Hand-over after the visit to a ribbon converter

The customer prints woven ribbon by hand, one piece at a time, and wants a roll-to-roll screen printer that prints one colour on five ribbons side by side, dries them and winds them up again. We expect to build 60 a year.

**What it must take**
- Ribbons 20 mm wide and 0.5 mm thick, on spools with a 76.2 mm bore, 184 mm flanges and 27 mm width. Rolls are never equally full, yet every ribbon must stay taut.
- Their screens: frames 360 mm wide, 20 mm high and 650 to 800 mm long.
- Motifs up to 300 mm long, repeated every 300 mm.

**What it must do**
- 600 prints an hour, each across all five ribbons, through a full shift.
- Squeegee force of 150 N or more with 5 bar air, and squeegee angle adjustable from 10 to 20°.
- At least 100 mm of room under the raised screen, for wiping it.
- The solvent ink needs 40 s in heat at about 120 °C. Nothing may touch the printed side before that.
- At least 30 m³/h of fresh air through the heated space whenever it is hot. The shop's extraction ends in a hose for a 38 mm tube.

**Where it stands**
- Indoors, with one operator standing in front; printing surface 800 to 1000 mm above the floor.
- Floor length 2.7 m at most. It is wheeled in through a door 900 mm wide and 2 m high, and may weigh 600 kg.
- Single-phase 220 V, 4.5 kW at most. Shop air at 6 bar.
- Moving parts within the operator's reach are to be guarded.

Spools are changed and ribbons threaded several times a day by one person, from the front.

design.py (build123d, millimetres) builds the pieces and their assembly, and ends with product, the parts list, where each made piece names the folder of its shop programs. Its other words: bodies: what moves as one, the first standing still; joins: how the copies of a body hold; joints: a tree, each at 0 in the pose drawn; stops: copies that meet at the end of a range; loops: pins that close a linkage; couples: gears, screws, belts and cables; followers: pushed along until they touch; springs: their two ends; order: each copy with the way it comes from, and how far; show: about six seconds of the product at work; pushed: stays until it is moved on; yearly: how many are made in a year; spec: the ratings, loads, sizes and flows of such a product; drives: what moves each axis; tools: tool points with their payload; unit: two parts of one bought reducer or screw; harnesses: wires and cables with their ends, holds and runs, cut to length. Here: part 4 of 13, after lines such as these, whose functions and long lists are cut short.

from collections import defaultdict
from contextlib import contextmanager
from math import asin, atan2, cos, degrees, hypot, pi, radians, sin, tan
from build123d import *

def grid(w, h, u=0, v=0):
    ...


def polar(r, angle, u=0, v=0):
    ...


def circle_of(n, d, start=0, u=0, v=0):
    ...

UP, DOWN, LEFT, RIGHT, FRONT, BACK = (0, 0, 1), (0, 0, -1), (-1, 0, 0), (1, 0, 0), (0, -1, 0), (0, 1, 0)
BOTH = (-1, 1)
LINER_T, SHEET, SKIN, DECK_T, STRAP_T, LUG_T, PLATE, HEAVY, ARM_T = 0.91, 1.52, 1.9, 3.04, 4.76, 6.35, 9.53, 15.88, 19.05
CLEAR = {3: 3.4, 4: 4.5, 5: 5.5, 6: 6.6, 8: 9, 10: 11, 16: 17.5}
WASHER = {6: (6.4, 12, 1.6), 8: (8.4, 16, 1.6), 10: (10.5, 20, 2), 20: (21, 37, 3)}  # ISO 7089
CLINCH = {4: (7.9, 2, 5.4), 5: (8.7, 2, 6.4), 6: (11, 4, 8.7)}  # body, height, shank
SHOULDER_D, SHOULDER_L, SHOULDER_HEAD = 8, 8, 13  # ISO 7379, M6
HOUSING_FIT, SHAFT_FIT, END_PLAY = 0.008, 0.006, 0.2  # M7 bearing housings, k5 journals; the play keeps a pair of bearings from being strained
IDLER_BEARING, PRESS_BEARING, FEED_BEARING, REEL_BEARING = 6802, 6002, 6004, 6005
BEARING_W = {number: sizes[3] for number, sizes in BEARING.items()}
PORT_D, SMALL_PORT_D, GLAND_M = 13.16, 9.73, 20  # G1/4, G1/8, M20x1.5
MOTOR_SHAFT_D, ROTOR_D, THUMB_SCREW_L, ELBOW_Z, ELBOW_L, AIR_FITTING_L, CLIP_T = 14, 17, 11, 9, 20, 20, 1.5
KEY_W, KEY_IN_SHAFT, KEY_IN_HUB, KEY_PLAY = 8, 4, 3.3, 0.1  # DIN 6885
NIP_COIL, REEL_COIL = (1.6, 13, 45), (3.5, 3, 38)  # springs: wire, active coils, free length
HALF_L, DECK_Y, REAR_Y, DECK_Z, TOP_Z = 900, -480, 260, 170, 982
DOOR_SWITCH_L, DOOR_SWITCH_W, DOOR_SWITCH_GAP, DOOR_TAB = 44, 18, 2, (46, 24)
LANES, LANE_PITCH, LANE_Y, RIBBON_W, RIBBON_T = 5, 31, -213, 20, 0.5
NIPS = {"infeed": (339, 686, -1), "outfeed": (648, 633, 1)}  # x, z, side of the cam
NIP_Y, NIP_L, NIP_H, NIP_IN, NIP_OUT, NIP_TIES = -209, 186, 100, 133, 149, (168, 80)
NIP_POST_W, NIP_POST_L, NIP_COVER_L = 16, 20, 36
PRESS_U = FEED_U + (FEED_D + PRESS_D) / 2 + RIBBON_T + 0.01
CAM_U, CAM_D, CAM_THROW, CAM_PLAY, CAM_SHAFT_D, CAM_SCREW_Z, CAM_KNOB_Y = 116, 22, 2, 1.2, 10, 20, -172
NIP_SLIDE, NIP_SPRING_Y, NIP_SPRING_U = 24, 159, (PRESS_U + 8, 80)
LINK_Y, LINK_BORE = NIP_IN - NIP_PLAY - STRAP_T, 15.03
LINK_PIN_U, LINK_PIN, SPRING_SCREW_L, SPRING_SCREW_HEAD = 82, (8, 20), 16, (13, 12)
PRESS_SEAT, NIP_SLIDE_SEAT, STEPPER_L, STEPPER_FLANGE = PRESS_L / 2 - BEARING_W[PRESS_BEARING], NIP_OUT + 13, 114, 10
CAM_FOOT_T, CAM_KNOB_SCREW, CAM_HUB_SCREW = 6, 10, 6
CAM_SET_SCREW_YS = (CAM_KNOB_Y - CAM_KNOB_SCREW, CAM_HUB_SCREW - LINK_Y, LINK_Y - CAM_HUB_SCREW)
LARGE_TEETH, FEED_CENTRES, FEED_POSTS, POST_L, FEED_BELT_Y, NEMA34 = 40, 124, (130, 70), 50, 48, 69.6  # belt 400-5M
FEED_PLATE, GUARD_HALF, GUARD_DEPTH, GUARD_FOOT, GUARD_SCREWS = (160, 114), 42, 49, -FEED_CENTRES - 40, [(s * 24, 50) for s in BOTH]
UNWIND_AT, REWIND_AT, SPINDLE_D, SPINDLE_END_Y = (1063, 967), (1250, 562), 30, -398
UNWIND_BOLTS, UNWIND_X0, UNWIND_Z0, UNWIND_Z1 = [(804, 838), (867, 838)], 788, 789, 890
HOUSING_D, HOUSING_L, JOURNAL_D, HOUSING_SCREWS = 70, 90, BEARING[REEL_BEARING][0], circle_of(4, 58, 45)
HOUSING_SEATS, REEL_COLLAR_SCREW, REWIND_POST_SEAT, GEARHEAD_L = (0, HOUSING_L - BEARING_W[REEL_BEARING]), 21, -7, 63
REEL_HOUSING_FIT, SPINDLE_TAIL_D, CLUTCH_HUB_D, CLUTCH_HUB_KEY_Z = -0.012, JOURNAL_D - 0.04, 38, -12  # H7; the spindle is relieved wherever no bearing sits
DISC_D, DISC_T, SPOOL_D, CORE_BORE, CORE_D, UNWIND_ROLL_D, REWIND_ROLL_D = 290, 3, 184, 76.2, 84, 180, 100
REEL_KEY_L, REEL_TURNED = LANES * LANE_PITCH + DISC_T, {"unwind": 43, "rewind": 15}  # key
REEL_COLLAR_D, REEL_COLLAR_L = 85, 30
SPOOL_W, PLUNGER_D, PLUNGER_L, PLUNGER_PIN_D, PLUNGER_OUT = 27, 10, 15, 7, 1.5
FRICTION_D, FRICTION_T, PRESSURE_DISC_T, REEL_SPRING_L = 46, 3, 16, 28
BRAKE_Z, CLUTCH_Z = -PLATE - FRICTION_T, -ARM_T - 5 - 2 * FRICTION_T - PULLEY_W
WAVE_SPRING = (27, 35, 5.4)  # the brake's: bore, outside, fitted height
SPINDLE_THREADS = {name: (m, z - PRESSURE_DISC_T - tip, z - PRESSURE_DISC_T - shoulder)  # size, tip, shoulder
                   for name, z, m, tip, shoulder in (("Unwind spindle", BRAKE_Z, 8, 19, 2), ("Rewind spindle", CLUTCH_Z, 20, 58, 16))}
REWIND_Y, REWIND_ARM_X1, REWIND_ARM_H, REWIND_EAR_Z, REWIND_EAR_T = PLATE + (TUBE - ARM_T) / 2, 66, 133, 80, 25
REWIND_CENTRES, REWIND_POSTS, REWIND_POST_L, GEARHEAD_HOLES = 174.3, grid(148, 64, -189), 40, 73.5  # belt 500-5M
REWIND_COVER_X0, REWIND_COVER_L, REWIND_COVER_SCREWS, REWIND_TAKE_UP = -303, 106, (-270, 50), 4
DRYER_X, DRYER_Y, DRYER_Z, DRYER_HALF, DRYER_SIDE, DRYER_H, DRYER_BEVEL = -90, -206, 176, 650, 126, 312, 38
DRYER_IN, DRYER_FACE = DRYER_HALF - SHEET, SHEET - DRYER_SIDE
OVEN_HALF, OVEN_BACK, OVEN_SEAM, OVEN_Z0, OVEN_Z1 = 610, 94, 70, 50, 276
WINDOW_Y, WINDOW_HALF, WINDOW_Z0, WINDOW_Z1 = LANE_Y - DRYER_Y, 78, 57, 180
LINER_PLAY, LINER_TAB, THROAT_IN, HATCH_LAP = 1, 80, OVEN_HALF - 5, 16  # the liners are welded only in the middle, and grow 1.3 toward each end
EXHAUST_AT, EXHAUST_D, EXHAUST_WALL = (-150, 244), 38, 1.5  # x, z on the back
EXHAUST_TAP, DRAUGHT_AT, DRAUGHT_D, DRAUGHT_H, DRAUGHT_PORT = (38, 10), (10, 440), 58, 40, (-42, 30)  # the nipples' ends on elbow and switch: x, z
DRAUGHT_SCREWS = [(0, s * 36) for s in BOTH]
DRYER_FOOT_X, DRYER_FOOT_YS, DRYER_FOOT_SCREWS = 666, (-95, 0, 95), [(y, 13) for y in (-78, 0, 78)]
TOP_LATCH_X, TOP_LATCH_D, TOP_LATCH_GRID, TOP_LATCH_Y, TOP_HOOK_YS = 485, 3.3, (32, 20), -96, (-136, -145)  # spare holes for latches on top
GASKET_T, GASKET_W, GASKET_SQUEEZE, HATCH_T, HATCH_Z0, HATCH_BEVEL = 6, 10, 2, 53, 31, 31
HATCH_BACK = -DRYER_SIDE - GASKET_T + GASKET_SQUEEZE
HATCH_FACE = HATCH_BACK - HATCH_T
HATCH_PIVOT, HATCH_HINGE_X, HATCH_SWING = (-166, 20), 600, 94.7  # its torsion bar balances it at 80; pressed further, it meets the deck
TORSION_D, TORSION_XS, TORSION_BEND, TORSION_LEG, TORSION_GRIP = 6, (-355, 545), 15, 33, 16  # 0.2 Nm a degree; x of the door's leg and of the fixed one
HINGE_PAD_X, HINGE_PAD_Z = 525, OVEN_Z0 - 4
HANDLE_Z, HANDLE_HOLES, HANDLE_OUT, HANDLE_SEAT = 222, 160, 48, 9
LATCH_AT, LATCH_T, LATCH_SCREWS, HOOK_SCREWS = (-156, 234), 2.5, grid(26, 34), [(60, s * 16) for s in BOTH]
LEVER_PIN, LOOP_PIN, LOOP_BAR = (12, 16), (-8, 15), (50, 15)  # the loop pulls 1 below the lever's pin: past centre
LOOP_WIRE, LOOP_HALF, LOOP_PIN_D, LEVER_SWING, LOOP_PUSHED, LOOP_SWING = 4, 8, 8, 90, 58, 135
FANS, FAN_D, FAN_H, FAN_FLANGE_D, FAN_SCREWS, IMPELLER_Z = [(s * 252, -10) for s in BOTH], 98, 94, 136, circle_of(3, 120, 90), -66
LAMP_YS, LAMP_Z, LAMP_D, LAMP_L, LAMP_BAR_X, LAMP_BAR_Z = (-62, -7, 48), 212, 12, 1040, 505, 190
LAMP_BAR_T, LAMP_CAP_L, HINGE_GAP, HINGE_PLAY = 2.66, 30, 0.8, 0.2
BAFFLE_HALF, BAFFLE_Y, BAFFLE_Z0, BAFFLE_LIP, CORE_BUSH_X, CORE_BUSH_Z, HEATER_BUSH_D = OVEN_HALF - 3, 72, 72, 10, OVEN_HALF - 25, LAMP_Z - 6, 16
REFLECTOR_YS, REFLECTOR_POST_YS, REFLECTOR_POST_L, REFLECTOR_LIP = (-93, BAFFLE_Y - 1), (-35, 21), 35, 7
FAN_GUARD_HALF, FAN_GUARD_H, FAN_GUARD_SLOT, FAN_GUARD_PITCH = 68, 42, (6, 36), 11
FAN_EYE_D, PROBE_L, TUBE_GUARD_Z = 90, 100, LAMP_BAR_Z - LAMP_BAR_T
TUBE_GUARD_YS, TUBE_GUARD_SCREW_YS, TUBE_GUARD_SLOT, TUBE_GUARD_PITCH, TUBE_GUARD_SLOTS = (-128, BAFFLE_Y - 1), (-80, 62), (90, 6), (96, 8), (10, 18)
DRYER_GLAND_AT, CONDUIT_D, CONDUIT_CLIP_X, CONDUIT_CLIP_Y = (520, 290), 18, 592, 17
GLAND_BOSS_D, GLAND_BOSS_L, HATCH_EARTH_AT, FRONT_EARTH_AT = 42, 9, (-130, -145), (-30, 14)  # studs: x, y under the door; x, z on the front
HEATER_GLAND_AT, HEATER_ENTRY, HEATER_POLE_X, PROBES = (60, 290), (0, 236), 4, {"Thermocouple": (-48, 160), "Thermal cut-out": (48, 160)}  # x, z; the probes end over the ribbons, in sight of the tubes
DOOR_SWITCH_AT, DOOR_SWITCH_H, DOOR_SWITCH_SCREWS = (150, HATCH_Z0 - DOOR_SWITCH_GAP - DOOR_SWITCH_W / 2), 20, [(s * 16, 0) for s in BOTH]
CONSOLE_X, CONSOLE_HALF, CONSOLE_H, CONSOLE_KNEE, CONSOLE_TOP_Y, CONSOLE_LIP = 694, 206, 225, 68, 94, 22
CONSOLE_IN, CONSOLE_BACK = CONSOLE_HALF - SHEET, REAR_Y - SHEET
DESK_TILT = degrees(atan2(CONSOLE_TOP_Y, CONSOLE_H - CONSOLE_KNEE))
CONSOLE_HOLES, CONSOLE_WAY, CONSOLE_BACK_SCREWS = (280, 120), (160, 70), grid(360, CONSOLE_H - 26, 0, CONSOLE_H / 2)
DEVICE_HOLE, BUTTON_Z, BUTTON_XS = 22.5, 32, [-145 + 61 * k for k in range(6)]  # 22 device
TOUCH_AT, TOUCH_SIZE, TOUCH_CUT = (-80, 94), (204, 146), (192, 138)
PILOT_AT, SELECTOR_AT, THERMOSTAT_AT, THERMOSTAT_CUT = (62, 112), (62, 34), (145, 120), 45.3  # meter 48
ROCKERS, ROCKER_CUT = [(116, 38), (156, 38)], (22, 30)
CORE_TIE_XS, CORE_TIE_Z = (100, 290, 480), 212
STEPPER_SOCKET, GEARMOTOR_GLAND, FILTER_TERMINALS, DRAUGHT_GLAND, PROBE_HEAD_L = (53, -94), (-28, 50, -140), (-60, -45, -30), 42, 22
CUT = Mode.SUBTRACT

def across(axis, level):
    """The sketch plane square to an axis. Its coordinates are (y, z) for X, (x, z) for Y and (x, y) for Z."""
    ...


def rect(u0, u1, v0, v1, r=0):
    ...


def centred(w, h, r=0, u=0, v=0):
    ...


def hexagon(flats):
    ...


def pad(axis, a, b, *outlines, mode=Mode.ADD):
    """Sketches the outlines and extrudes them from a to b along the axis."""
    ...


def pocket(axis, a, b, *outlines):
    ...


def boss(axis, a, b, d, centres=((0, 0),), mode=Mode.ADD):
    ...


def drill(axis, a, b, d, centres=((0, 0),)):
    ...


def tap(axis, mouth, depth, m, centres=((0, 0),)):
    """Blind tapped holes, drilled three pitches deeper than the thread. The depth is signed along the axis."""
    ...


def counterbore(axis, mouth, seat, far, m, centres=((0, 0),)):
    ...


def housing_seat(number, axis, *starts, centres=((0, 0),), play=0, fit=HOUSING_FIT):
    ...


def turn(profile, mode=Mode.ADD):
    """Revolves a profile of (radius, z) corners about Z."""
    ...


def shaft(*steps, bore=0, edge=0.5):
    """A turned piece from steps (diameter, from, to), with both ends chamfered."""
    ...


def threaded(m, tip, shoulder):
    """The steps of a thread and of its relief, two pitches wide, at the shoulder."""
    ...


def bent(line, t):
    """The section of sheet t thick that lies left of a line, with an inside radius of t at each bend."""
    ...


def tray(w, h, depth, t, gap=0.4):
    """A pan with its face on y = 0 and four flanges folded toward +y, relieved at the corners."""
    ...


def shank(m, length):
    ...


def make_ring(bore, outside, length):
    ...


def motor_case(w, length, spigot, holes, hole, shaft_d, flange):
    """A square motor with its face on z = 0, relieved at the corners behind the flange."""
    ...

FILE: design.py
def make_nip_spring():
    return make_ring(10 - 2 * NIP_COIL[0], 10, NIP_SPRING_U[1] - NIP_SPRING_U[0])


def make_spring_screw():
    """DIN 479 M12: a spanner reaches its square head from above, beside the cam shaft."""
    flats, high = SPRING_SCREW_HEAD
    with BuildPart() as p:
        shank(12, SPRING_SCREW_L)
        pad("Z", 0, high, centred(flats, flats, 2))
    return p.part


def make_release_link():
    """The cam bears on the far end of the window and draws the rubber roller back; a pin in the slot takes the cam's friction."""
    end, slot = CAM_U - CAM_THROW + CAM_D / 2 + CAM_PLAY - PRESS_U, LINK_PIN[0] + 0.2
    half = [(-13, 13, 12), (end - 50, 13, 10), (end - 36, 19, 10), (end + 6, 19, 8)]
    with BuildPart() as p:
        pad("Y", 0, STRAP_T, half + [(u, -z, r) for u, z, r in half[::-1]])
        drill("Y", 0, STRAP_T, LINK_BORE)
        pocket("Y", 0, STRAP_T, rect(end - 28, end, -13.5, 13.5, 4))
        pocket("Y", 0, STRAP_T, centred(slot + 2 * CAM_THROW + 4, slot, slot / 2, LINK_PIN_U - PRESS_U - CAM_THROW))
    return p.part


def make_cam_bearing():
    foot = NIP_L / 2 - CAM_U
    half = [(foot, 26), (foot + CAM_FOOT_T, 26), (foot + CAM_FOOT_T, 11, 4), (11, 11, 10)]
    with BuildPart() as p:
        pad("Y", NIP_IN, NIP_OUT, half + [(c[0], -c[1], *c[2:]) for c in half[::-1]])
        drill("Y", NIP_IN, NIP_OUT, CAM_SHAFT_D)
        drill("X", foot, foot + CAM_FOOT_T, CLEAR[5], [((NIP_IN + NIP_OUT) / 2, s * CAM_SCREW_Z) for s in BOTH])
    return p.part


def make_cam_shaft():
    with BuildPart() as p:
        shaft((CAM_SHAFT_D - 0.05, CAM_KNOB_Y - 22, NIP_OUT + 1))
        for z in CAM_SET_SCREW_YS:
            pocket("Z", z - 5, z + 5, rect(-5, 5, 4, 6))  # flats for the set screws
    return p.part


def make_release_cam():
    with BuildPart() as p:
        boss("Z", -11, -0.5, 20)
        boss("Z", -0.5, NIP_IN - LINK_Y - 0.05, CAM_D, [(-CAM_THROW, 0)])
        drill("Z", -11, 6, CAM_SHAFT_D)
        drill("Y", -11, 11, 5, [(0, -CAM_HUB_SCREW)])  # M5
    return p.part


def make_cam_knob():
    with BuildPart() as p:
        shaft((36, 0, 48), edge=2)
        drill("Z", 0, 22, CAM_SHAFT_D)
        drill("Z", 47, 48, 24)
        drill("Y", -18, 0, 5, [(0, CAM_KNOB_SCREW)])
    return p.part


def make_cam_knob_cap():
    with BuildPart() as p:
        boss("Z", 47, 48.5, 24)
    return p.part


def make_nip_cover(nip):
    with BuildPart() as p:
        tray(NIP_L + 4, NIP_H + 2 * SHEET, NIP_COVER_L, SHEET)
        pocket("X", 0, NIPS[nip][2] * NIP_L, centred(2 * (NIP_SPRING_Y - NIP_OUT + 10), 20, 9, NIP_COVER_L))  # for the spring screw
        drill("Z", -NIP_H, 0, CLEAR[4], [(s * NIP_TIES[0] / 2, NIP_COVER_L - NIP_POST_L / 2) for s in BOTH])
    return p.part


def make_nip_top_cover():
    with BuildPart() as p:
        pad("Z", 0, SHEET, rect(-NIP_L / 2, NIP_L / 2, NIP_IN, -NIP_Y - 0.5, 2))
        drill("Z", 0, SHEET, CLEAR[4], [(s * NIP_TIES[0] / 2, (NIP_OUT - NIP_Y) / 2) for s in BOTH])
    return p.part


def make_wall_post():
    with BuildPart() as p:
        shaft((20, 0, POST_L))
        tap("Z", POST_L, -18, 8)
    return p.part


def make_feed_motor_plate():
    with BuildPart() as p:
        pad("Z", 0, LUG_T, centred(*FEED_PLATE, 6))
        drill("Z", 0, LUG_T, 4, GUARD_SCREWS)  # M4
        drill("Z", 0, LUG_T, 73.2)  # NEMA 34 mount
        drill("Z", 0, LUG_T, 5, grid(NEMA34, NEMA34))  # M5
        pocket("Z", 0, LUG_T, *[centred(9, 19, 4.5, u, v) for u, v in grid(*FEED_POSTS)])  # belt take-up
    return p.part


def make_feed_belt_guard():
    """A hood over the roller's pulley, whose sides run on down between wall and motor plate."""
    plate_top, side = FEED_PLATE[1] / 2 - FEED_CENTRES + 1, GUARD_HALF - 2 * SHEET
    with BuildPart() as p:
        pad("Z", plate_top, side, bent([(-GUARD_HALF, GUARD_DEPTH), (-GUARD_HALF, 0), (GUARD_HALF, 0), (GUARD_HALF, GUARD_DEPTH)], SHEET))
        pad("X", -side, side, bent([(GUARD_DEPTH, GUARD_HALF), (0, GUARD_HALF), (0, plate_top)], SHEET))
        pad("Y", 0, SHEET, rect(3 - side, side - 3, plate_top - 14, plate_top + 3, 3))
        for s in BOTH:
            pad("X", s * GUARD_HALF, s * (GUARD_HALF - SHEET), rect(SHEET + LUG_T + 1, GUARD_DEPTH, GUARD_FOOT, plate_top + 5, 5))
        drill("Y", 0, SHEET, CLEAR[4], [(u, v - FEED_CENTRES) for u, v in GUARD_SCREWS])
    return p.part


def make_feed_stepper():
    with BuildPart() as p:
        motor_case(86, STEPPER_L, (73, 2), grid(NEMA34, NEMA34), CLEAR[5], MOTOR_SHAFT_D, STEPPER_FLANGE)  # NEMA 34
        mouth, z = STEPPER_SOCKET
        boss("Y", -mouth, 10 - mouth, 18, [(0, z)])  # M12 socket
        drill("Y", -mouth, 9 - mouth, 12, [(0, z)])
        boss("Y", 1 - mouth, 9 - mouth, 8, [(0, z)])
        drill("Z", -40, -20, ROTOR_D + 0.1)
    return p.part


# ======================================================================== reels
def make_unwind_bracket():
    x, z = UNWIND_AT
    with BuildPart() as p:
        pad("Z", -PLATE, 0, [(UNWIND_X0 - x, UNWIND_Z1 - z, 10), (UNWIND_X0 - x, UNWIND_Z0 - z, 10), (-56, UNWIND_Z0 - z, 60), (*polar(40 * 2 ** 0.5, 15), 39), (*polar(40 * 2 ** 0.5, 105), 39),
                             (-112, UNWIND_Z1 - z, 50)])
        drill("Z", -PLATE, 0, CLEAR[10], [(u - x, v - z) for u, v in UNWIND_BOLTS])
        drill("Z", -PLATE, 0, 33)
        drill("Z", -PLATE, 0, CLEAR[6], HOUSING_SCREWS)
        drill("Z", -PLATE, 0, 9, [(-108, -94), (-49, -63)])
    return p.part


def make_spindle_housing():
    """Both outer rings slide in; the rear one has end play, so that the pair is never strained."""
    with BuildPart() as p:
        shaft((HOUSING_D, 0, HOUSING_L), bore=42, edge=1)
        for start, play in zip(HOUSING_SEATS, (2 * END_PLAY, 0)):
            housing_seat(REEL_BEARING, "Z", start, play=play, fit=REEL_HOUSING_FIT)  # housing seat 6005
        tap("Z", 0, 18, 6, HOUSING_SCREWS)
    return p.part


def make_bearing_spacer():
    """Stands between a spindle's inner rings: the rear one is pressed home on it, and the clutch spring's thrust passes the balls by."""
    with BuildPart() as p:
        shaft((SPINDLE_D, BEARING_W[REEL_BEARING], HOUSING_SEATS[1]), bore=JOURNAL_D + 0.2, edge=0.3)
    return p.part


def spindle(face_y, key_zs, m, tip, shoulder):
    r, seat, wide, (rear, front) = JOURNAL_D / 2, JOURNAL_D + SHAFT_FIT, BEARING_W[REEL_BEARING], HOUSING_SEATS
    shaft(*threaded(m, tip, shoulder), (SPINDLE_TAIL_D, shoulder, rear), (seat, rear, rear + wide), (SPINDLE_TAIL_D, rear + wide, front), (seat, front, HOUSING_L),
          (SPINDLE_D, HOUSING_L, face_y - SPINDLE_END_Y), edge=m / 10)  # seats 6005
    pocket("Y", r - KEY_IN_SHAFT, r + 1, *[centred(KEY_W, 14, KEY_W / 2, 0, z) for z in key_zs])  # keyed shaft 25
    pocket("Y", SPINDLE_D / 2 - KEY_IN_SHAFT, SPINDLE_D / 2, centred(KEY_W, REEL_KEY_L, KEY_W / 2, 0, face_y - LANE_Y))  # keyed shaft 30


def make_unwind_spindle():
    with BuildPart() as p:
        spindle(-PLATE, [BRAKE_Z - PRESSURE_DISC_T / 2], *SPINDLE_THREADS["Unwind spindle"])
    return p.part


def make_rewind_spindle():
    with BuildPart() as p:
        spindle(REWIND_Y, [CLUTCH_Z - PRESSURE_DISC_T / 2, CLUTCH_HUB_KEY_Z], *SPINDLE_THREADS["Rewind spindle"])
    return p.part


def make_key(length):
    with BuildPart() as p:
        pad("Y", -4, 3, centred(8, length, 4))
    return p.part


def keyed_bore(a, b, d, play):
    """A keyed hub that slides on a shaft of d; its keyway lies toward +x."""
    drill("Z", a, b, d + play)
    pocket("Z", a, b, rect(0, d / 2 + KEY_IN_HUB, -(KEY_W + KEY_PLAY) / 2, (KEY_W + KEY_PLAY) / 2))


def make_pressure_disc():
    with BuildPart() as p:
        shaft((FRICTION_D, -PRESSURE_DISC_T, 0))
        keyed_bore(-PRESSURE_DISC_T, 0, JOURNAL_D, 0.1)  # keyed hub 25
    return p.part


def make_clutch_hub():
    with BuildPart() as p:
        shaft((FRICTION_D, -ARM_T - 5, -ARM_T - 1), (CLUTCH_HUB_D, -ARM_T - 1, -1.5), (SPINDLE_D, -1.5, 0))
        keyed_bore(-ARM_T - 5, 0, JOURNAL_D, 0)  # keyed hub 25
    return p.part


def make_friction_washer():
    return make_ring(25.2, FRICTION_D, FRICTION_T)


def make_wave_spring():
    return make_ring(*WAVE_SPRING)


def make_wide_washer():
    return make_ring(WASHER[8][0], WAVE_SPRING[1], DECK_T)


def make_reel_spring():
    return make_ring(34 - 2 * REEL_COIL[0], 34, REEL_SPRING_L)


def make_core_plunger():
    """z = 0 is the tip of its pin, which the spool's core has pressed in by half its stroke."""
    r = PLUNGER_PIN_D / 2
    with BuildPart() as p:
        shaft((PLUNGER_D + 0.08, -PLUNGER_OUT - PLUNGER_L, -PLUNGER_OUT))
        turn([(0, -PLUNGER_D), (r, -PLUNGER_D), (r, 0, r), (0, 0)])
    return p.part


def make_reel_collar():
    """Two of these hold the stack of discs and core adaptors together."""
    with BuildPart() as p:
        shaft((REEL_COLLAR_D, 0, 12), (56, 12, REEL_COLLAR_L), bore=SPINDLE_D + 0.1, edge=1.5)
        drill("Y", 0, 30, 8, [(0, REEL_COLLAR_SCREW)])  # M8
    return p.part


def make_core_adaptor():
    """Carries a 3-inch core, and holds the discs clear of the spool. Its plunger presses the core against its far side, so each lane has its own torque, whatever the spool's width."""
    half = (LANE_PITCH - DISC_T) / 2
    with BuildPart() as p:
        shaft((CORE_BORE - 0.2, -half, half), edge=1)
        keyed_bore(-half, half, SPINDLE_D, 0.2)  # keyed hub 30
        drill("Y", CORE_BORE / 2, CORE_BORE / 2 - PLUNGER_OUT - PLUNGER_L, PLUNGER_D)  # H7
    return p.part


def make_reel_disc():
    with BuildPart() as p:
        boss("Z", -DISC_T / 2, DISC_T / 2, DISC_D)
        keyed_bore(-DISC_T, DISC_T, SPINDLE_D, 0.3)  # keyed hub 30
        pocket("Z", -DISC_T, DISC_T, *[[(*polar(47, a - 15), 3), (*polar(120, a - 14), 8), (*polar(120, a + 14), 8), (*polar(47, a + 15), 3)] for a in range(0, 360, 60)])
    return p.part


def make_ribbon_spool():
    half = SPOOL_W / 2
    with BuildPart() as p:
        shaft((SPOOL_D, -half, 2 - half), (CORE_D, 2 - half, half - 2), (SPOOL_D, half - 2, half), bore=CORE_BORE, edge=0)
    return p.part


def make_rewind_arm():
    root, top = HALF_L - REWIND_AT[0], REWIND_ARM_H / 2
    half = [(root, REWIND_EAR_Z + 15), (root + REWIND_EAR_T, REWIND_EAR_Z + 15, 2), (root + REWIND_EAR_T, top, 3), (REWIND_ARM_X1, top, 2)]
    with BuildPart() as p:
        pad("Z", -ARM_T, 0, half + [(c[0], -c[1], *c[2:]) for c in half[::-1]])
        drill("X", root, root + REWIND_EAR_T, CLEAR[10], [(s * REWIND_EAR_Z, -ARM_T / 2) for s in BOTH])
        drill("Z", -ARM_T, 0, CLUTCH_HUB_D + 2)
        counterbore("Z", -ARM_T, -PLATE, 0, 6, HOUSING_SCREWS)
        counterbore("Z", 0, REWIND_POST_SEAT, -ARM_T, 6, REWIND_POSTS)
        tap("Y", -top, 12, 4, [(x, -ARM_T / 2) for x in REWIND_COVER_SCREWS])
    return p.part


def make_rewind_motor_post():
    with BuildPart() as p:
        shaft((14, 0, REWIND_POST_L))
        tap("Z", 0, 15, 6)
        tap("Z", REWIND_POST_L, -14, 6)
    return p.part


def make_rewind_motor_plate():
    with BuildPart() as p:
        pad("Z", 0, LUG_T, rect(-104, 75, -48, 48, 6))
        drill("Z", 0, LUG_T, 40)
        drill("Z", 0, LUG_T, 6, grid(GEARHEAD_HOLES, GEARHEAD_HOLES))  # M6
        pocket("Z", 0, LUG_T, *[centred(CLEAR[6] + 2 * REWIND_TAKE_UP, CLEAR[6], CLEAR[6] / 2, u + REWIND_CENTRES, v) for u, v in REWIND_POSTS])  # belt take-up
    return p.part


def make_rewind_gearmotor():
    with BuildPart() as p:
        pad("Z", -GEARHEAD_L, 0, centred(90, 90, 6))
        shaft((88, -190, -GEARHEAD_L), edge=3)
        pad("Z", -165, -115, rect(-16, 28, 30, 59, 4))  # terminal box
        boss("X", GEARMOTOR_GLAND[0], -16, 18, [GEARMOTOR_GLAND[1:]])  # its gland
        drill("Z", -GEARHEAD_L, 0, CLEAR[6], grid(GEARHEAD_HOLES, GEARHEAD_HOLES))
        drill("Z", -40, 0, MOTOR_SHAFT_D + 0.1)
        drill("Z", -40, -20, ROTOR_D + 0.1)
    return p.part


def make_rewind_cover():
    length = REWIND_ARM_X1 + 2 - REWIND_COVER_X0
    axis = -REWIND_COVER_X0 - length / 2
    with BuildPart() as p:
        tray(length, REWIND_ARM_H + 2 * SHEET, REWIND_COVER_L, SHEET)
        pocket("Y", REWIND_COVER_L - ARM_T - 0.5, REWIND_COVER_L, centred(10, REWIND_ARM_H, 0, -length / 2))
        pocket("Y", 0, SHEET, centred(94 + 2 * REWIND_TAKE_UP, 94, 3, axis - REWIND_CENTRES), centred(60 + 2 * REWIND_TAKE_UP, 26, 3, axis - REWIND_CENTRES, -47))
        drill("Y", 0, SHEET, 42, [(axis, 0)])
        drill("Z", 0, REWIND_ARM_H, CLEAR[4], [(axis + x, REWIND_COVER_L - ARM_T / 2) for x in REWIND_COVER_SCREWS])
    return p.part


# ======================================================================== dryer
def shell_line(inset=0):
    back, top, bevel = DRYER_SIDE - inset, DRYER_H - inset, DRYER_BEVEL - inset / 2
    return [(DRYER_FACE, inset), (back, inset), (back, top - bevel), (back - bevel, top), (DRYER_FACE, top)]


def oven_line(grow=0, front=DRYER_FACE + LINER_PLAY):
    return [(front, OVEN_Z0 - grow), (OVEN_BACK + grow, OVEN_Z0 - grow), (OVEN_BACK + grow, OVEN_Z1 + grow), (front, OVEN_Z1 + grow)]


def hatch_line(inset=0):
    back, face, top, bevel = HATCH_BACK - LINER_T, HATCH_FACE + inset, DRYER_H - inset, HATCH_BEVEL - inset / 2
    return [(back, top), (face + bevel, top), (face, top - bevel), (face, HATCH_Z0 + inset), (back, HATCH_Z0 + inset)]


def closed(line, r):
    """The end plate of a bent section."""
    return [line[0], *[(*c, r) for c in line[1:-1]], line[-1]]


def window(grow=0):
    return rect(WINDOW_Y - WINDOW_HALF - grow, WINDOW_Y + WINDOW_HALF + grow, WINDOW_Z0 - grow, WINDOW_Z1 + grow, SHEET + grow)


def roof_screws():
    return [(x + u, y + v) for x, y in FANS for u, v in FAN_SCREWS] + [(CONDUIT_CLIP_X, CONDUIT_CLIP_Y)]


def end_wall_screws():
    return DRYER_FOOT_SCREWS + [(LATCH_AT[0] + u, LATCH_AT[1] + v) for u, v in HOOK_SCREWS]


def hatch_end_screws():
    return [(LATCH_AT[0] + u, LATCH_AT[1] + v) for u, v in LATCH_SCREWS]


def door_switch_screws():
    return [(DOOR_SWITCH_AT[0] + u, DOOR_SWITCH_AT[1] + v) for u, v in DOOR_SWITCH_SCREWS]


def oven_holes():
    drill("Z", OVEN_Z1, DRYER_H, 14, FANS)
    drill("Y", OVEN_BACK, DRYER_SIDE, 6, PROBES.values())
    drill("Y", OVEN_BACK, DRYER_SIDE, HEATER_BUSH_D + 0.2, [HEATER_ENTRY])
    drill("Y", OVEN_BACK, DRYER_SIDE, EXHAUST_D + 2 * LINER_PLAY, [EXHAUST_AT])


def make_dryer_shell():
    with BuildPart() as p:
        pad("X", -DRYER_IN, DRYER_IN, bent(shell_line(), SHEET))
        drill("Z", DRYER_H - SHEET, DRYER_H, 14, FANS)
        drill("Z", DRYER_H - SHEET, DRYER_H, CLINCH[5][2], roof_screws())
        drill("Y", DRYER_SIDE - SHEET, DRYER_SIDE, CLINCH[6][2], PROBES.values())
        drill("Y", DRYER_SIDE - SHEET, DRYER_SIDE, GLAND_M + 0.5, [HEATER_ENTRY])
        drill("Y", DRYER_SIDE - SHEET, DRYER_SIDE, EXHAUST_D + 0.1, [EXHAUST_AT])
        drill("Z", DRYER_H - SHEET, DRYER_H, TOP_LATCH_D, [c for s in BOTH for c in grid(*TOP_LATCH_GRID, s * TOP_LATCH_X, TOP_LATCH_Y)])
    return p.part


def make_exhaust_elbow():
    """Takes the hose of the shop's extraction, which draws the solvent off; fresh air comes in by both windows. The suction at its nipple measures the flow. z = 0 is the shell's back."""
    start, out = OVEN_BACK - DRYER_SIDE - 2, EXHAUST_D + 4
    with BuildPart() as p:
        with BuildLine(Plane.XZ) as path:
            FilletPolyline((0, start), (0, out), (-EXHAUST_D - 30, out), radius=EXHAUST_D)
        with BuildSketch(Plane.XY.offset(start)) as tube:
            Circle(EXHAUST_D / 2)
            Circle(EXHAUST_D / 2 - EXHAUST_WALL, mode=CUT)
        sweep(tube.sketch, path.wire())
        boss("X", EXHAUST_D / 2 - EXHAUST_WALL + 0.1, EXHAUST_TAP[0], 6, [(0, EXHAUST_TAP[1])])
        drill("X", 0, EXHAUST_TAP[0], 3, [(0, EXHAUST_TAP[1])])
    return p.part


def make_extraction_switch():
    """Closes at 200 Pa of suction in the exhaust elbow, which 40 m3/h of fresh air make; without them the tubes get no current."""
    with BuildPart() as p:
        shaft((DRAUGHT_D, 0, DRAUGHT_H), edge=2)
        pad("Z", 0, 3, centred(14, 2 * DRAUGHT_SCREWS[1][1] + 12, 4))
        boss("X", DRAUGHT_PORT[0], 0, 6, [(0, DRAUGHT_PORT[1])])
        boss("X", 0, DRAUGHT_GLAND, 15, [(0, DRAUGHT_H / 2)])  # cable gland
        drill("X", DRAUGHT_PORT[0], -DRAUGHT_D / 2, 3, [(0, DRAUGHT_PORT[1])])
        drill("Z", 0, 3, CLEAR[4], DRAUGHT_SCREWS)
    return p.part


def make_gland_boss():
    """Welded inside the shell, so that the heater cable's gland goes in after coating."""
    with BuildPart() as p:
        shaft((GLAND_BOSS_D, 0, 3), (30, 3, GLAND_BOSS_L), bore=GLAND_M)  # M20x1.5
    return p.part


def make_dryer_end():
    with BuildPart() as p:
        pad("X", -SHEET / 2, SHEET / 2, closed(shell_line(), 2 * SHEET))
        pocket("X", -SHEET, SHEET, window())
        drill("X", -SHEET, SHEET, CLINCH[5][2], end_wall_screws())
    return p.part

def make_dryer_front():
    with BuildPart() as p:
        pad("Y", -DRYER_SIDE, DRYER_FACE, rect(-DRYER_HALF, DRYER_HALF, 0, DRYER_H))
        pocket("Y", -DRYER_SIDE, DRYER_FACE, rect(-OVEN_HALF, OVEN_HALF, OVEN_Z0, OVEN_Z1, 2))
        drill("Y", -DRYER_SIDE, DRYER_FACE, CLINCH[4][2], door_switch_screws())
    return p.part


def liner_tab(z):
    pad("Z", z, z + LINER_T, rect(-LINER_TAB / 2, LINER_TAB / 2, DRYER_FACE, DRYER_FACE + LINER_PLAY))


def make_oven_liner():
    with BuildPart() as p:
        pad("X", -OVEN_HALF, OVEN_HALF, bent([(OVEN_SEAM, OVEN_Z0 - LINER_T), *oven_line(LINER_T)[1:]], LINER_T))
        liner_tab(OVEN_Z1)
        oven_holes()
    return p.part


def make_oven_floor():
    with BuildPart() as p:
        pad("Z", OVEN_Z0 - LINER_T, OVEN_Z0, rect(-OVEN_HALF, OVEN_HALF, DRYER_FACE + LINER_PLAY, OVEN_SEAM))
        liner_tab(OVEN_Z0 - LINER_T)
    return p.part


def make_oven_end():
    with BuildPart() as p:
        pad("X", -LINER_T / 2, LINER_T / 2, closed(oven_line(LINER_T), 2 * LINER_T))
        pocket("X", -LINER_T, LINER_T, window(SHEET + LINER_PLAY / 2))
    return p.part


def make_throat_half():
    """Two of these line the window through each insulated end; the oven's end slides on them."""
    y, z, half = WINDOW_HALF + SHEET, (WINDOW_Z1 - WINDOW_Z0) / 2 + SHEET, (DRYER_IN - THROAT_IN) / 2
    with BuildPart() as p:
        pad("X", -half, half, bent([(-y, 0), (-y, -z), (y, -z), (y, 0)], SHEET))
    return p.part


def make_shell_wool():
    with BuildPart() as p:
        pad("X", -OVEN_HALF - LINER_T, OVEN_HALF + LINER_T, closed(shell_line(SHEET), 3) + oven_line(LINER_T, DRYER_FACE)[::-1])
        oven_holes()
        pocket("Z", DRYER_H - 9, DRYER_H, *[rect(x - 62, x + 62, -50, DRYER_SIDE) for x, _ in FANS])
        pocket("Z", DRYER_H - 9, DRYER_H, rect(CONDUIT_CLIP_X - 6, CONDUIT_CLIP_X + 6, CONDUIT_CLIP_Y - 6, DRYER_SIDE))
        drill("Y", DRYER_SIDE - 10, DRYER_SIDE, 32, PROBES.values())
        drill("Y", DRYER_SIDE - GLAND_BOSS_L - 2, DRYER_SIDE, GLAND_BOSS_D + 8, [HEATER_ENTRY])
        drill("Y", DRYER_FACE, DRYER_FACE + 8, 12, door_switch_screws())
        pocket("Y", DRYER_FACE, DRYER_FACE + LUG_T, *[rect(s * HINGE_PAD_X, s * DRYER_IN, 0, HINGE_PAD_Z) for s in BOTH])
    return p.part


def make_end_wool():
    half = (DRYER_IN - OVEN_HALF - LINER_T) / 2
    with BuildPart() as p:
        pad("X", -half, half, closed(shell_line(SHEET), 3))
        pocket("X", -half, half, window(SHEET))
        pocket("X", -half, half, rect(DRYER_FACE, DRYER_FACE + LUG_T, 0, HINGE_PAD_Z))
        drill("X", -half, half, 12, end_wall_screws())
    return p.part


def make_dryer_foot():
    with BuildPart() as p:
        pad("Y", -118, 118, bent([(0, 28), (0, 0), (26, 0)], DECK_T))
        drill("X", 0, DECK_T, CLEAR[5], [(y, z + DRYER_Z - DECK_Z) for y, z in DRYER_FOOT_SCREWS])
        drill("Z", 0, DECK_T, CLEAR[5], [(DRYER_FOOT_X - DRYER_HALF, y) for y in DRYER_FOOT_YS])
    return p.part


def make_dryer_gasket():
    with BuildPart() as p:
        pad("Y", -DRYER_SIDE - GASKET_T, -DRYER_SIDE, rect(-DRYER_HALF, DRYER_HALF, HATCH_Z0, DRYER_H))
        pocket("Y", -DRYER_SIDE - GASKET_T, -DRYER_SIDE, rect(GASKET_W - DRYER_HALF, DRYER_HALF - GASKET_W, HATCH_Z0 + GASKET_W, DRYER_H - GASKET_W))
    return p.part


def make_dryer_door():
    with BuildPart() as p:
        pad("X", -DRYER_IN, DRYER_IN, bent(hatch_line(), SHEET))
        drill("Y", HATCH_FACE, HATCH_FACE + SHEET, CLINCH[6][2], [(s * HANDLE_HOLES / 2, HANDLE_Z) for s in BOTH])
        drill("Z", DRYER_H - SHEET, DRYER_H, TOP_LATCH_D, [(s * TOP_LATCH_X, y) for s in BOTH for y in TOP_HOOK_YS])
    return p.part


def make_dryer_door_end():
    with BuildPart() as p:
        pad("X", -SHEET / 2, SHEET / 2, closed(hatch_line(), 2 * SHEET))
        drill("X", -SHEET, SHEET, CLINCH[5][2], hatch_end_screws())
    return p.part


def door_liner_outline(inset=0):
    return rect(inset - OVEN_HALF - HATCH_LAP, OVEN_HALF + HATCH_LAP - inset, OVEN_Z0 + (inset - HATCH_LAP) / 2, OVEN_Z1 + (HATCH_LAP - inset) / 2, 2)


def make_dryer_door_frame():
    """The cool rim of the door's back, which meets the gasket."""
    with BuildPart() as p:
        pad("Y", HATCH_BACK - LINER_T, HATCH_BACK, rect(-DRYER_HALF, DRYER_HALF, HATCH_Z0, DRYER_H))
        pocket("Y", HATCH_BACK - LINER_T, HATCH_BACK, door_liner_outline(HATCH_LAP))
    return p.part


def make_dryer_door_liner():
    """Lies between the frame and the wool, and is welded only in the middle of its long edges."""
    with BuildPart() as p:
        pad("Y", HATCH_BACK - 2 * LINER_T, HATCH_BACK - LINER_T, door_liner_outline())
    return p.part


def make_door_wool():
    with BuildPart() as p:
        pad("X", 8 - DRYER_IN, DRYER_IN - 8, closed(hatch_line(SHEET), 3))
        drill("Y", HATCH_FACE, HATCH_FACE + 12, 14, [(s * HANDLE_HOLES / 2, HANDLE_Z) for s in BOTH])
        pocket("Y", HATCH_BACK - 2 * LINER_T, HATCH_BACK, door_liner_outline())
    return p.part


def make_hinge_lug():
    with BuildPart() as p:
        pad("X", -LUG_T / 2, LUG_T / 2, [(-DRYER_SIDE - HATCH_PIVOT[0], 8), (-8, 8, 8), (-8, -8, 8), (-DRYER_SIDE - HATCH_PIVOT[0], -16)])
        drill("X", -LUG_T, LUG_T, 6)  # M6
    return p.part


def make_hinge_eye():
    top = HATCH_Z0 - HATCH_PIVOT[1]
    with BuildPart() as p:
        pad("X", -LUG_T / 2, LUG_T / 2, [(14, top), (-14, top), (-7, -8, 8), (7, -8, 8)])
        drill("X", -LUG_T, LUG_T, SHOULDER_D + HINGE_PLAY)
    return p.part


def make_hinge_pad():
    """Behind the dryer's front, it leads the loads of hinge and torsion bar to the end."""
    with BuildPart() as p:
        pad("Y", 0, LUG_T, centred(DRYER_IN - HINGE_PAD_X, HINGE_PAD_Z - SHEET, 1))
    return p.part


def make_torsion_bar():
    """Lies on the axis of the door's hinges, and is slack when the door is shut."""
    left, right = TORSION_XS
    with BuildPart() as p:
        with BuildLine() as path:
            FilletPolyline((left, TORSION_LEG), (left, 0), (right, 0), (right, TORSION_LEG), radius=TORSION_BEND)
        with BuildSketch(across("Y", TORSION_LEG)) as wire:
            with Locations((left, 0)):
                Circle(TORSION_D / 2)
        sweep(wire.sketch, path.wire())
    return p.part


def torsion_socket(corners):
    pad("X", -HEAVY / 2, HEAVY / 2, corners)
    drill("Y", TORSION_LEG - TORSION_GRIP, 2 * TORSION_LEG, TORSION_D + 0.1)
    drill("X", -HEAVY / 2, 0, 5, [(TORSION_LEG - TORSION_GRIP / 2, 0)])  # M5


def make_torsion_anchor():
    with BuildPart() as p:
        torsion_socket(rect(TORSION_LEG - TORSION_GRIP, -DRYER_SIDE - HATCH_PIVOT[0], -16, 8, 1))
    return p.part


def make_torsion_arm():
    """Spans the door's underside from its face to its frame."""
    near, top = TORSION_LEG - TORSION_GRIP, HATCH_Z0 - HATCH_PIVOT[1]
    with BuildPart() as p:
        torsion_socket([(-13, top), (-13, 4, 1), (near, 4), (near, -8, 1), (TORSION_LEG, -8, 1), (TORSION_LEG, top)])
    return p.part


def make_door_handle():
    x = HANDLE_HOLES / 2
    half = [(x - 11, 0), (x + 15, 0), (x + 5, HANDLE_OUT, 6)]
    with BuildPart() as p:
        pad("Y", -12, 12, [(x - 14, HANDLE_OUT - 12, 8), *half, *[(-c[0], *c[1:]) for c in half[::-1]], (14 - x, HANDLE_OUT - 12, 8)])
        counterbore("Z", HANDLE_OUT, HANDLE_SEAT, 0, 6, [(s * x, 0) for s in BOTH])
    return p.part


def make_latch_base():
    with BuildPart() as p:
        pad("Z", 0, LATCH_T, centred(42, 46, 4))
        pad("Y", -2, 2, [(-20, LATCH_T), (19, LATCH_T), (19, 23, 7), (4, 23, 6), (0, 10), (-20, 10)])
        boss("Y", -5.5, 5.5, 5, [LEVER_PIN])
        for s in BOTH:
            boss("Y", s * 4.45, s * 5.5, 8, [LEVER_PIN])  # rivet heads
        drill("Z", 0, LATCH_T, CLEAR[5], LATCH_SCREWS)
    return p.part


def make_latch_lever():
    """Shut, its heel lies on the base's rib; open, its nose lies on the base's plate."""
    nose = LEVER_PIN[0] + LEVER_PIN[1] - LATCH_T
    with BuildPart() as p:
        pad("Y", -4.4, 4.4, [(18, 8, 6), (nose, LEVER_PIN[1]), (nose, 23), (-10, 25, 12), (-34, 40, 10), (-46, 40), (-46, 34), (-36, 34, 8), (-20, 10), (-14, 10), (-12, 8)])
        pocket("Y", -2.05, 2.05, rect(-14, nose, 0, 42))
        drill("Y", -5, 5, 5.1, [LEVER_PIN])
        drill("Y", -5, 5, LOOP_PIN_D + 0.1, [LOOP_PIN])
    return p.part


def make_latch_grip():
    half = [(-46, 6.5), (-94, 5.5, 4), (-100, 13, 3), (-108, 13, 3)]
    with BuildPart() as p:
        pad("Z", 33, 41, half + [(c[0], -c[1], *c[2:]) for c in half[::-1]])
    return p.part


def make_latch_loop():
    """A U-bolt through the cross pin, with the nuts that set its pull."""
    (pin, z), tail = LOOP_PIN, LOOP_PIN[0] - 10
    with BuildPart() as p:
        with BuildLine(Plane.XY.offset(z)) as path:
            FilletPolyline((tail, -LOOP_HALF), (LOOP_BAR[0], -LOOP_HALF), (LOOP_BAR[0], LOOP_HALF), (tail, LOOP_HALF), radius=LOOP_WIRE)
        with BuildSketch(across("X", tail)) as wire:
            with Locations((-LOOP_HALF, z)):
                Circle(LOOP_WIRE / 2)
        sweep(wire.sketch, path.wire())
        boss("Y", -12, 12, LOOP_PIN_D, [LOOP_PIN])
        for s in BOTH:
            pad("X", pin + s * 3.5, pin + s * 7, *[circle_of(6, 8, 30, k * LOOP_HALF, z) for k in BOTH])
    return p.part


def make_latch_hook():
    """Its beak keeps the loop down until the lever lets it forward."""
    x, z = LOOP_BAR[0] - LOOP_WIRE / 2 - 0.05, LOOP_BAR[1] + LOOP_WIRE / 2 + 0.5
    with BuildPart() as p:
        pad("Z", 0, LATCH_T, rect(x - 14, x + 22, -22, 22, 4))
        pad("Y", -3.5, 3.5, [(x - 13, LATCH_T), (x, LATCH_T), (x, z, LOOP_WIRE / 2), (x + 3.5, z, 1), (x + 3.5, z + 4, 2), (x - 6, z + 4, 5)])
        drill("Z", 0, LATCH_T, CLEAR[5], HOOK_SCREWS)
    return p.part


def make_fan_motor():
    """Long-shaft oven motor above its vented flange."""
    with BuildPart() as p:
        turn([(0, 26), (FAN_D / 2, 26), (FAN_D / 2, FAN_H, 6), (0, FAN_H)])
        drill("Z", 26, 70, 8.1)
    return p.part


def make_fan_flange():
    with BuildPart() as p:
        turn([(10, 0), (FAN_FLANGE_D / 2, 0), (FAN_FLANGE_D / 2, 4), (FAN_D / 2 + 3, 26), (10, 26)])
        pocket("Z", 4, 23, *[[polar(46, a - 4), polar(70, a - 4), polar(70, a + 4), polar(46, a + 4)] for a in range(10, 360, 20) if a % 120 != 90])
        drill("Z", 0, 4, CLEAR[5], FAN_SCREWS)
        drill("Z", 4, 26, 12, FAN_SCREWS)
    return p.part


def make_fan_shaft():
    with BuildPart() as p:
        shaft((8, IMPELLER_Z - 12, 69.95))
        pocket("Z", IMPELLER_Z - 12, IMPELLER_Z + 10, rect(-4, 4, -4, -3))
    return p.part


def make_impeller():
    with BuildPart() as p:
        shaft((20, -12, 21), (120, 21, 22), bore=8, edge=0)
        pad("Z", -11, 21, *[[polar(24, a - 1.2), polar(59, a - 0.5), polar(59, a + 0.5), polar(24, a + 1.2)] for a in range(20, 360, 45)])
        shaft((120, -12, -11), bore=FAN_EYE_D, edge=0)  # shroud
        drill("Y", -10, 0, 5, [(0, -6)])
    return p.part


def make_impeller_guard():
    """Two of these hang from the oven's roof round each impeller."""
    half, (wide, high) = FAN_GUARD_HALF, FAN_GUARD_SLOT
    slots = [centred(wide, high, wide / 2, k * FAN_GUARD_PITCH, -FAN_GUARD_H / 2) for k in range(-5, 6)]
    with BuildPart() as p:
        pad("Z", -FAN_GUARD_H, 0, bent([(-half, 0), (-half, -half), (half, -half), (half, 0)], LINER_T))
        pocket("Y", -half, LINER_T - half, *slots)
        pocket("X", -half, half, *slots[:5])
    return p.part


def make_lamp_bar():
    with BuildPart() as p:
        pad("X", -12, 12, bent([(OVEN_BACK, -40), (OVEN_BACK, 0), (-90, 0)], LAMP_BAR_T))
        drill("Z", -LAMP_BAR_T, 0, CLEAR[4], [(0, y) for y in LAMP_YS + REFLECTOR_POST_YS])
        drill("Z", -LAMP_BAR_T, 0, 4, [(0, y) for y in TUBE_GUARD_SCREW_YS])  # M4
    return p.part


def make_tube_guard():
    """Shuts tubes, terminals and impellers off from both windows; heat and air pass through its slots."""
    (front, back), (long, wide), (columns, rows) = TUBE_GUARD_YS, TUBE_GUARD_SLOT, TUBE_GUARD_SLOTS
    with BuildPart() as p:
        pad("X", 2 - THROAT_IN, THROAT_IN - 2, bent([(back, -12), (back, 0), (front, 0), (front, 15)], LINER_T))
        with BuildSketch():
            with Locations((0, WINDOW_Y)), GridLocations(*TUBE_GUARD_PITCH, columns, rows):
                SlotOverall(long, wide)
        extrude(amount=-LINER_T, mode=CUT)
        drill("Z", -LINER_T, 0, 12, [(s * LAMP_BAR_X, y) for s in BOTH for y in LAMP_YS + REFLECTOR_POST_YS])  # round the nuts
        drill("Z", -LINER_T, 0, CLEAR[4], [(-LAMP_BAR_X, y) for y in TUBE_GUARD_SCREW_YS])
        pocket("Z", -LINER_T, 0, *[centred(CLEAR[4] + 4, CLEAR[4], CLEAR[4] / 2, LAMP_BAR_X, y) for y in TUBE_GUARD_SCREW_YS])  # room to grow when hot
    return p.part


def make_lamp_holder():
    """Ceramic post with a spring clip."""
    z = LAMP_Z - LAMP_BAR_Z
    with BuildPart() as p:
        shaft((4, -6, 0), (16, 0, z - LAMP_D / 2 - 0.3))
        boss("X", -5, 5, LAMP_D + 1.4, [(0, z)])
        drill("X", -5, 5, LAMP_D, [(0, z)])
        pocket("X", -5, 5, rect(-5.5, 5.5, z, z + LAMP_D))
    return p.part


def make_oven_probe(head):
    with BuildPart() as p:
        shaft((4.5, -PROBE_L, -8), (6, -8, 0), (head, 0, PROBE_HEAD_L))
    return p.part


def make_heater_bush():
    """Leads the cores of the heater cable unbroken through the liner and the air baffle."""
    with BuildPart() as p:
        shaft((HEATER_BUSH_D, -8, 0), (HEATER_BUSH_D + 6, 0, 8))
        drill("Z", -8, 8, 4, [(s * HEATER_POLE_X, 0) for s in BOTH])
    return p.part


def make_tube_terminal():
    with BuildPart() as p:
        shaft((LAMP_D, 0, LAMP_CAP_L), edge=1)
        drill("Z", 0, 12, 4)
    return p.part


def make_reflector_post():
    with BuildPart() as p:
        pad("Z", 0, REFLECTOR_POST_L, hexagon(7))
        shank(4, 6)
        drill("Z", REFLECTOR_POST_L - 9, REFLECTOR_POST_L, 4)
    return p.part


def make_reflector():
    """Turns the tubes' heat downward, and parts the impellers' suction from their discharge: it runs from end to end, and its skirt comes down to the tube guard."""
    (front, back), lip, skirt = REFLECTOR_YS, LINER_T - REFLECTOR_LIP, 1 - REFLECTOR_POST_L - LAMP_BAR_T
    with BuildPart() as p:
        pad("X", -BAFFLE_HALF, BAFFLE_HALF, bent([(back, lip), (back, LINER_T), (front, LINER_T), (front, skirt)], LINER_T))
        drill("Z", 0, LINER_T, CLEAR[4], [(-LAMP_BAR_X, y) for y in REFLECTOR_POST_YS])
        pocket("Z", 0, LINER_T, *[centred(CLEAR[4] + 4, CLEAR[4], CLEAR[4] / 2, LAMP_BAR_X, y) for y in REFLECTOR_POST_YS])  # room to grow when hot
        drill("Z", 0, LINER_T, FAN_EYE_D, FANS)
    return p.part


def make_air_baffle():
    """Leads the impellers' air down the back wall and out under the wet face of the first pass; it rises through both passes and the tubes to the reflector's eyes."""
    back = BAFFLE_Y + LINER_T
    with BuildPart() as p:
        pad("X", -BAFFLE_HALF, BAFFLE_HALF, bent([(back - BAFFLE_LIP, BAFFLE_Z0), (back, BAFFLE_Z0), (back, LAMP_BAR_Z + REFLECTOR_POST_L)], LINER_T))
        pocket("Y", BAFFLE_Y, back, *[rect(s * LAMP_BAR_X - 12.5, s * LAMP_BAR_X + 12.5, LAMP_BAR_Z - 3, LAMP_BAR_Z) for s in BOTH])
        pocket("Y", back - BAFFLE_LIP, back, *[rect(s * (THROAT_IN - 2), s * OVEN_HALF, BAFFLE_Z0, WINDOW_Z1 + 4) for s in BOTH])  # round the windows' throats
        drill("Y", BAFFLE_Y, back, 8, PROBES.values())
        pocket("Y", BAFFLE_Y, back, *[centred(6, 2, 0, s * x, CORE_TIE_Z + k * 4) for s in BOTH for x in CORE_TIE_XS for k in BOTH])  # for the steel ties of the heater's cores
        drill("Y", BAFFLE_Y, back, HEATER_BUSH_D + 0.2, [(s * CORE_BUSH_X, CORE_BUSH_Z) for s in BOTH])
    return p.part


def make_p_clip(d):
    r = d / 2 + 2
    with BuildPart() as p:
        boss("X", -6, 6, 2 * r, [(0, r)])
        pad("Z", 0, CLIP_T, rect(-6, 6, -3, CONDUIT_CLIP_Y + 7))
        drill("X", -6, 6, d, [(0, r)])
        drill("Z", 0, CLIP_T, CLEAR[5], [(0, CONDUIT_CLIP_Y)])
    return p.part


def make_door_switch():
    """Senses the steel of the shut door on its +y side."""
    with BuildPart() as p:
        pad("Z", 0, DOOR_SWITCH_H, centred(DOOR_SWITCH_L, DOOR_SWITCH_W, 2))
        drill("Z", 0, DOOR_SWITCH_H, CLEAR[4], DOOR_SWITCH_SCREWS)
    return p.part


def make_infrared_tube():
    with BuildPart() as p:
        shaft((4, -LAMP_L / 2 - 12, -LAMP_L / 2), (LAMP_D, -LAMP_L / 2, LAMP_L / 2), (4, LAMP_L / 2, LAMP_L / 2 + 12))
    return p.part


# ======================================================================== console and controls
def console_line():
    return [(CONSOLE_BACK, CONSOLE_H), (CONSOLE_TOP_Y, CONSOLE_H), (0, CONSOLE_KNEE), (0, 0)]


def desk_plane():
    return Plane((0, 0, CONSOLE_KNEE), x_dir=RIGHT, z_dir=(0, -cos(radians(DESK_TILT)), sin(radians(DESK_TILT))))


def make_console_shell():
    with BuildPart() as p:
        pad("X", -CONSOLE_IN, CONSOLE_IN, bent([(CONSOLE_BACK, CONSOLE_H - CONSOLE_LIP), *console_line()], SHEET))
        drill("Y", 0, SHEET, DEVICE_HOLE, [(x, BUTTON_Z) for x in BUTTON_XS])
        drill("Y", CONSOLE_BACK - SHEET, CONSOLE_BACK, CLINCH[5][2], CONSOLE_BACK_SCREWS[1::2])
        with BuildSketch(desk_plane()):
            with Locations(TOUCH_AT):
                Rectangle(*TOUCH_CUT)
            with Locations(THERMOSTAT_AT):
                Rectangle(THERMOSTAT_CUT, THERMOSTAT_CUT)
            with Locations(*ROCKERS):
                Rectangle(*ROCKER_CUT)
            with Locations(PILOT_AT, SELECTOR_AT):
                Circle(DEVICE_HOLE / 2)
        extrude(amount=-SHEET, mode=CUT)
    return p.part


def make_console_side():
    with BuildPart() as p:
        pad("X", -SHEET / 2, SHEET / 2, closed([(CONSOLE_BACK, 0), *console_line()], 2 * SHEET))
    return p.part


def make_console_floor():
    with BuildPart() as p:
        pad("X", -CONSOLE_IN, CONSOLE_IN, bent([(SHEET, 0), (CONSOLE_BACK, 0), (CONSOLE_BACK, CONSOLE_LIP)], SHEET))
        drill("Z", 0, SHEET, CLINCH[5][2], grid(*CONSOLE_HOLES, 0, REAR_Y / 2))
        pocket("Z", 0, SHEET, centred(*CONSOLE_WAY, 10, 0, REAR_Y / 2))
        drill("Y", CONSOLE_BACK - SHEET, CONSOLE_BACK, CLINCH[5][2], CONSOLE_BACK_SCREWS[::2])
    return p.part


def make_console_back():
    with BuildPart() as p:
        pad("Y", 0, SHEET, rect(-CONSOLE_HALF, CONSOLE_HALF, 1, CONSOLE_H - 1, 2))
        drill("Y", 0, SHEET, CLEAR[5], CONSOLE_BACK_SCREWS)
    return p.part


def make_edge_trim():
    w, h = CONSOLE_WAY
    with BuildPart() as p:
        pad("Z", -SKIN, SHEET, centred(w, h, 10))
        for z in (-SKIN - 1.5, SHEET):
            pad("Z", z, z + 1.5, centred(w + 12, h + 12, 16))
        pocket("Z", -SKIN - 1.5, SHEET + 1.5, centred(w - 4, h - 4, 8))
    return p.part
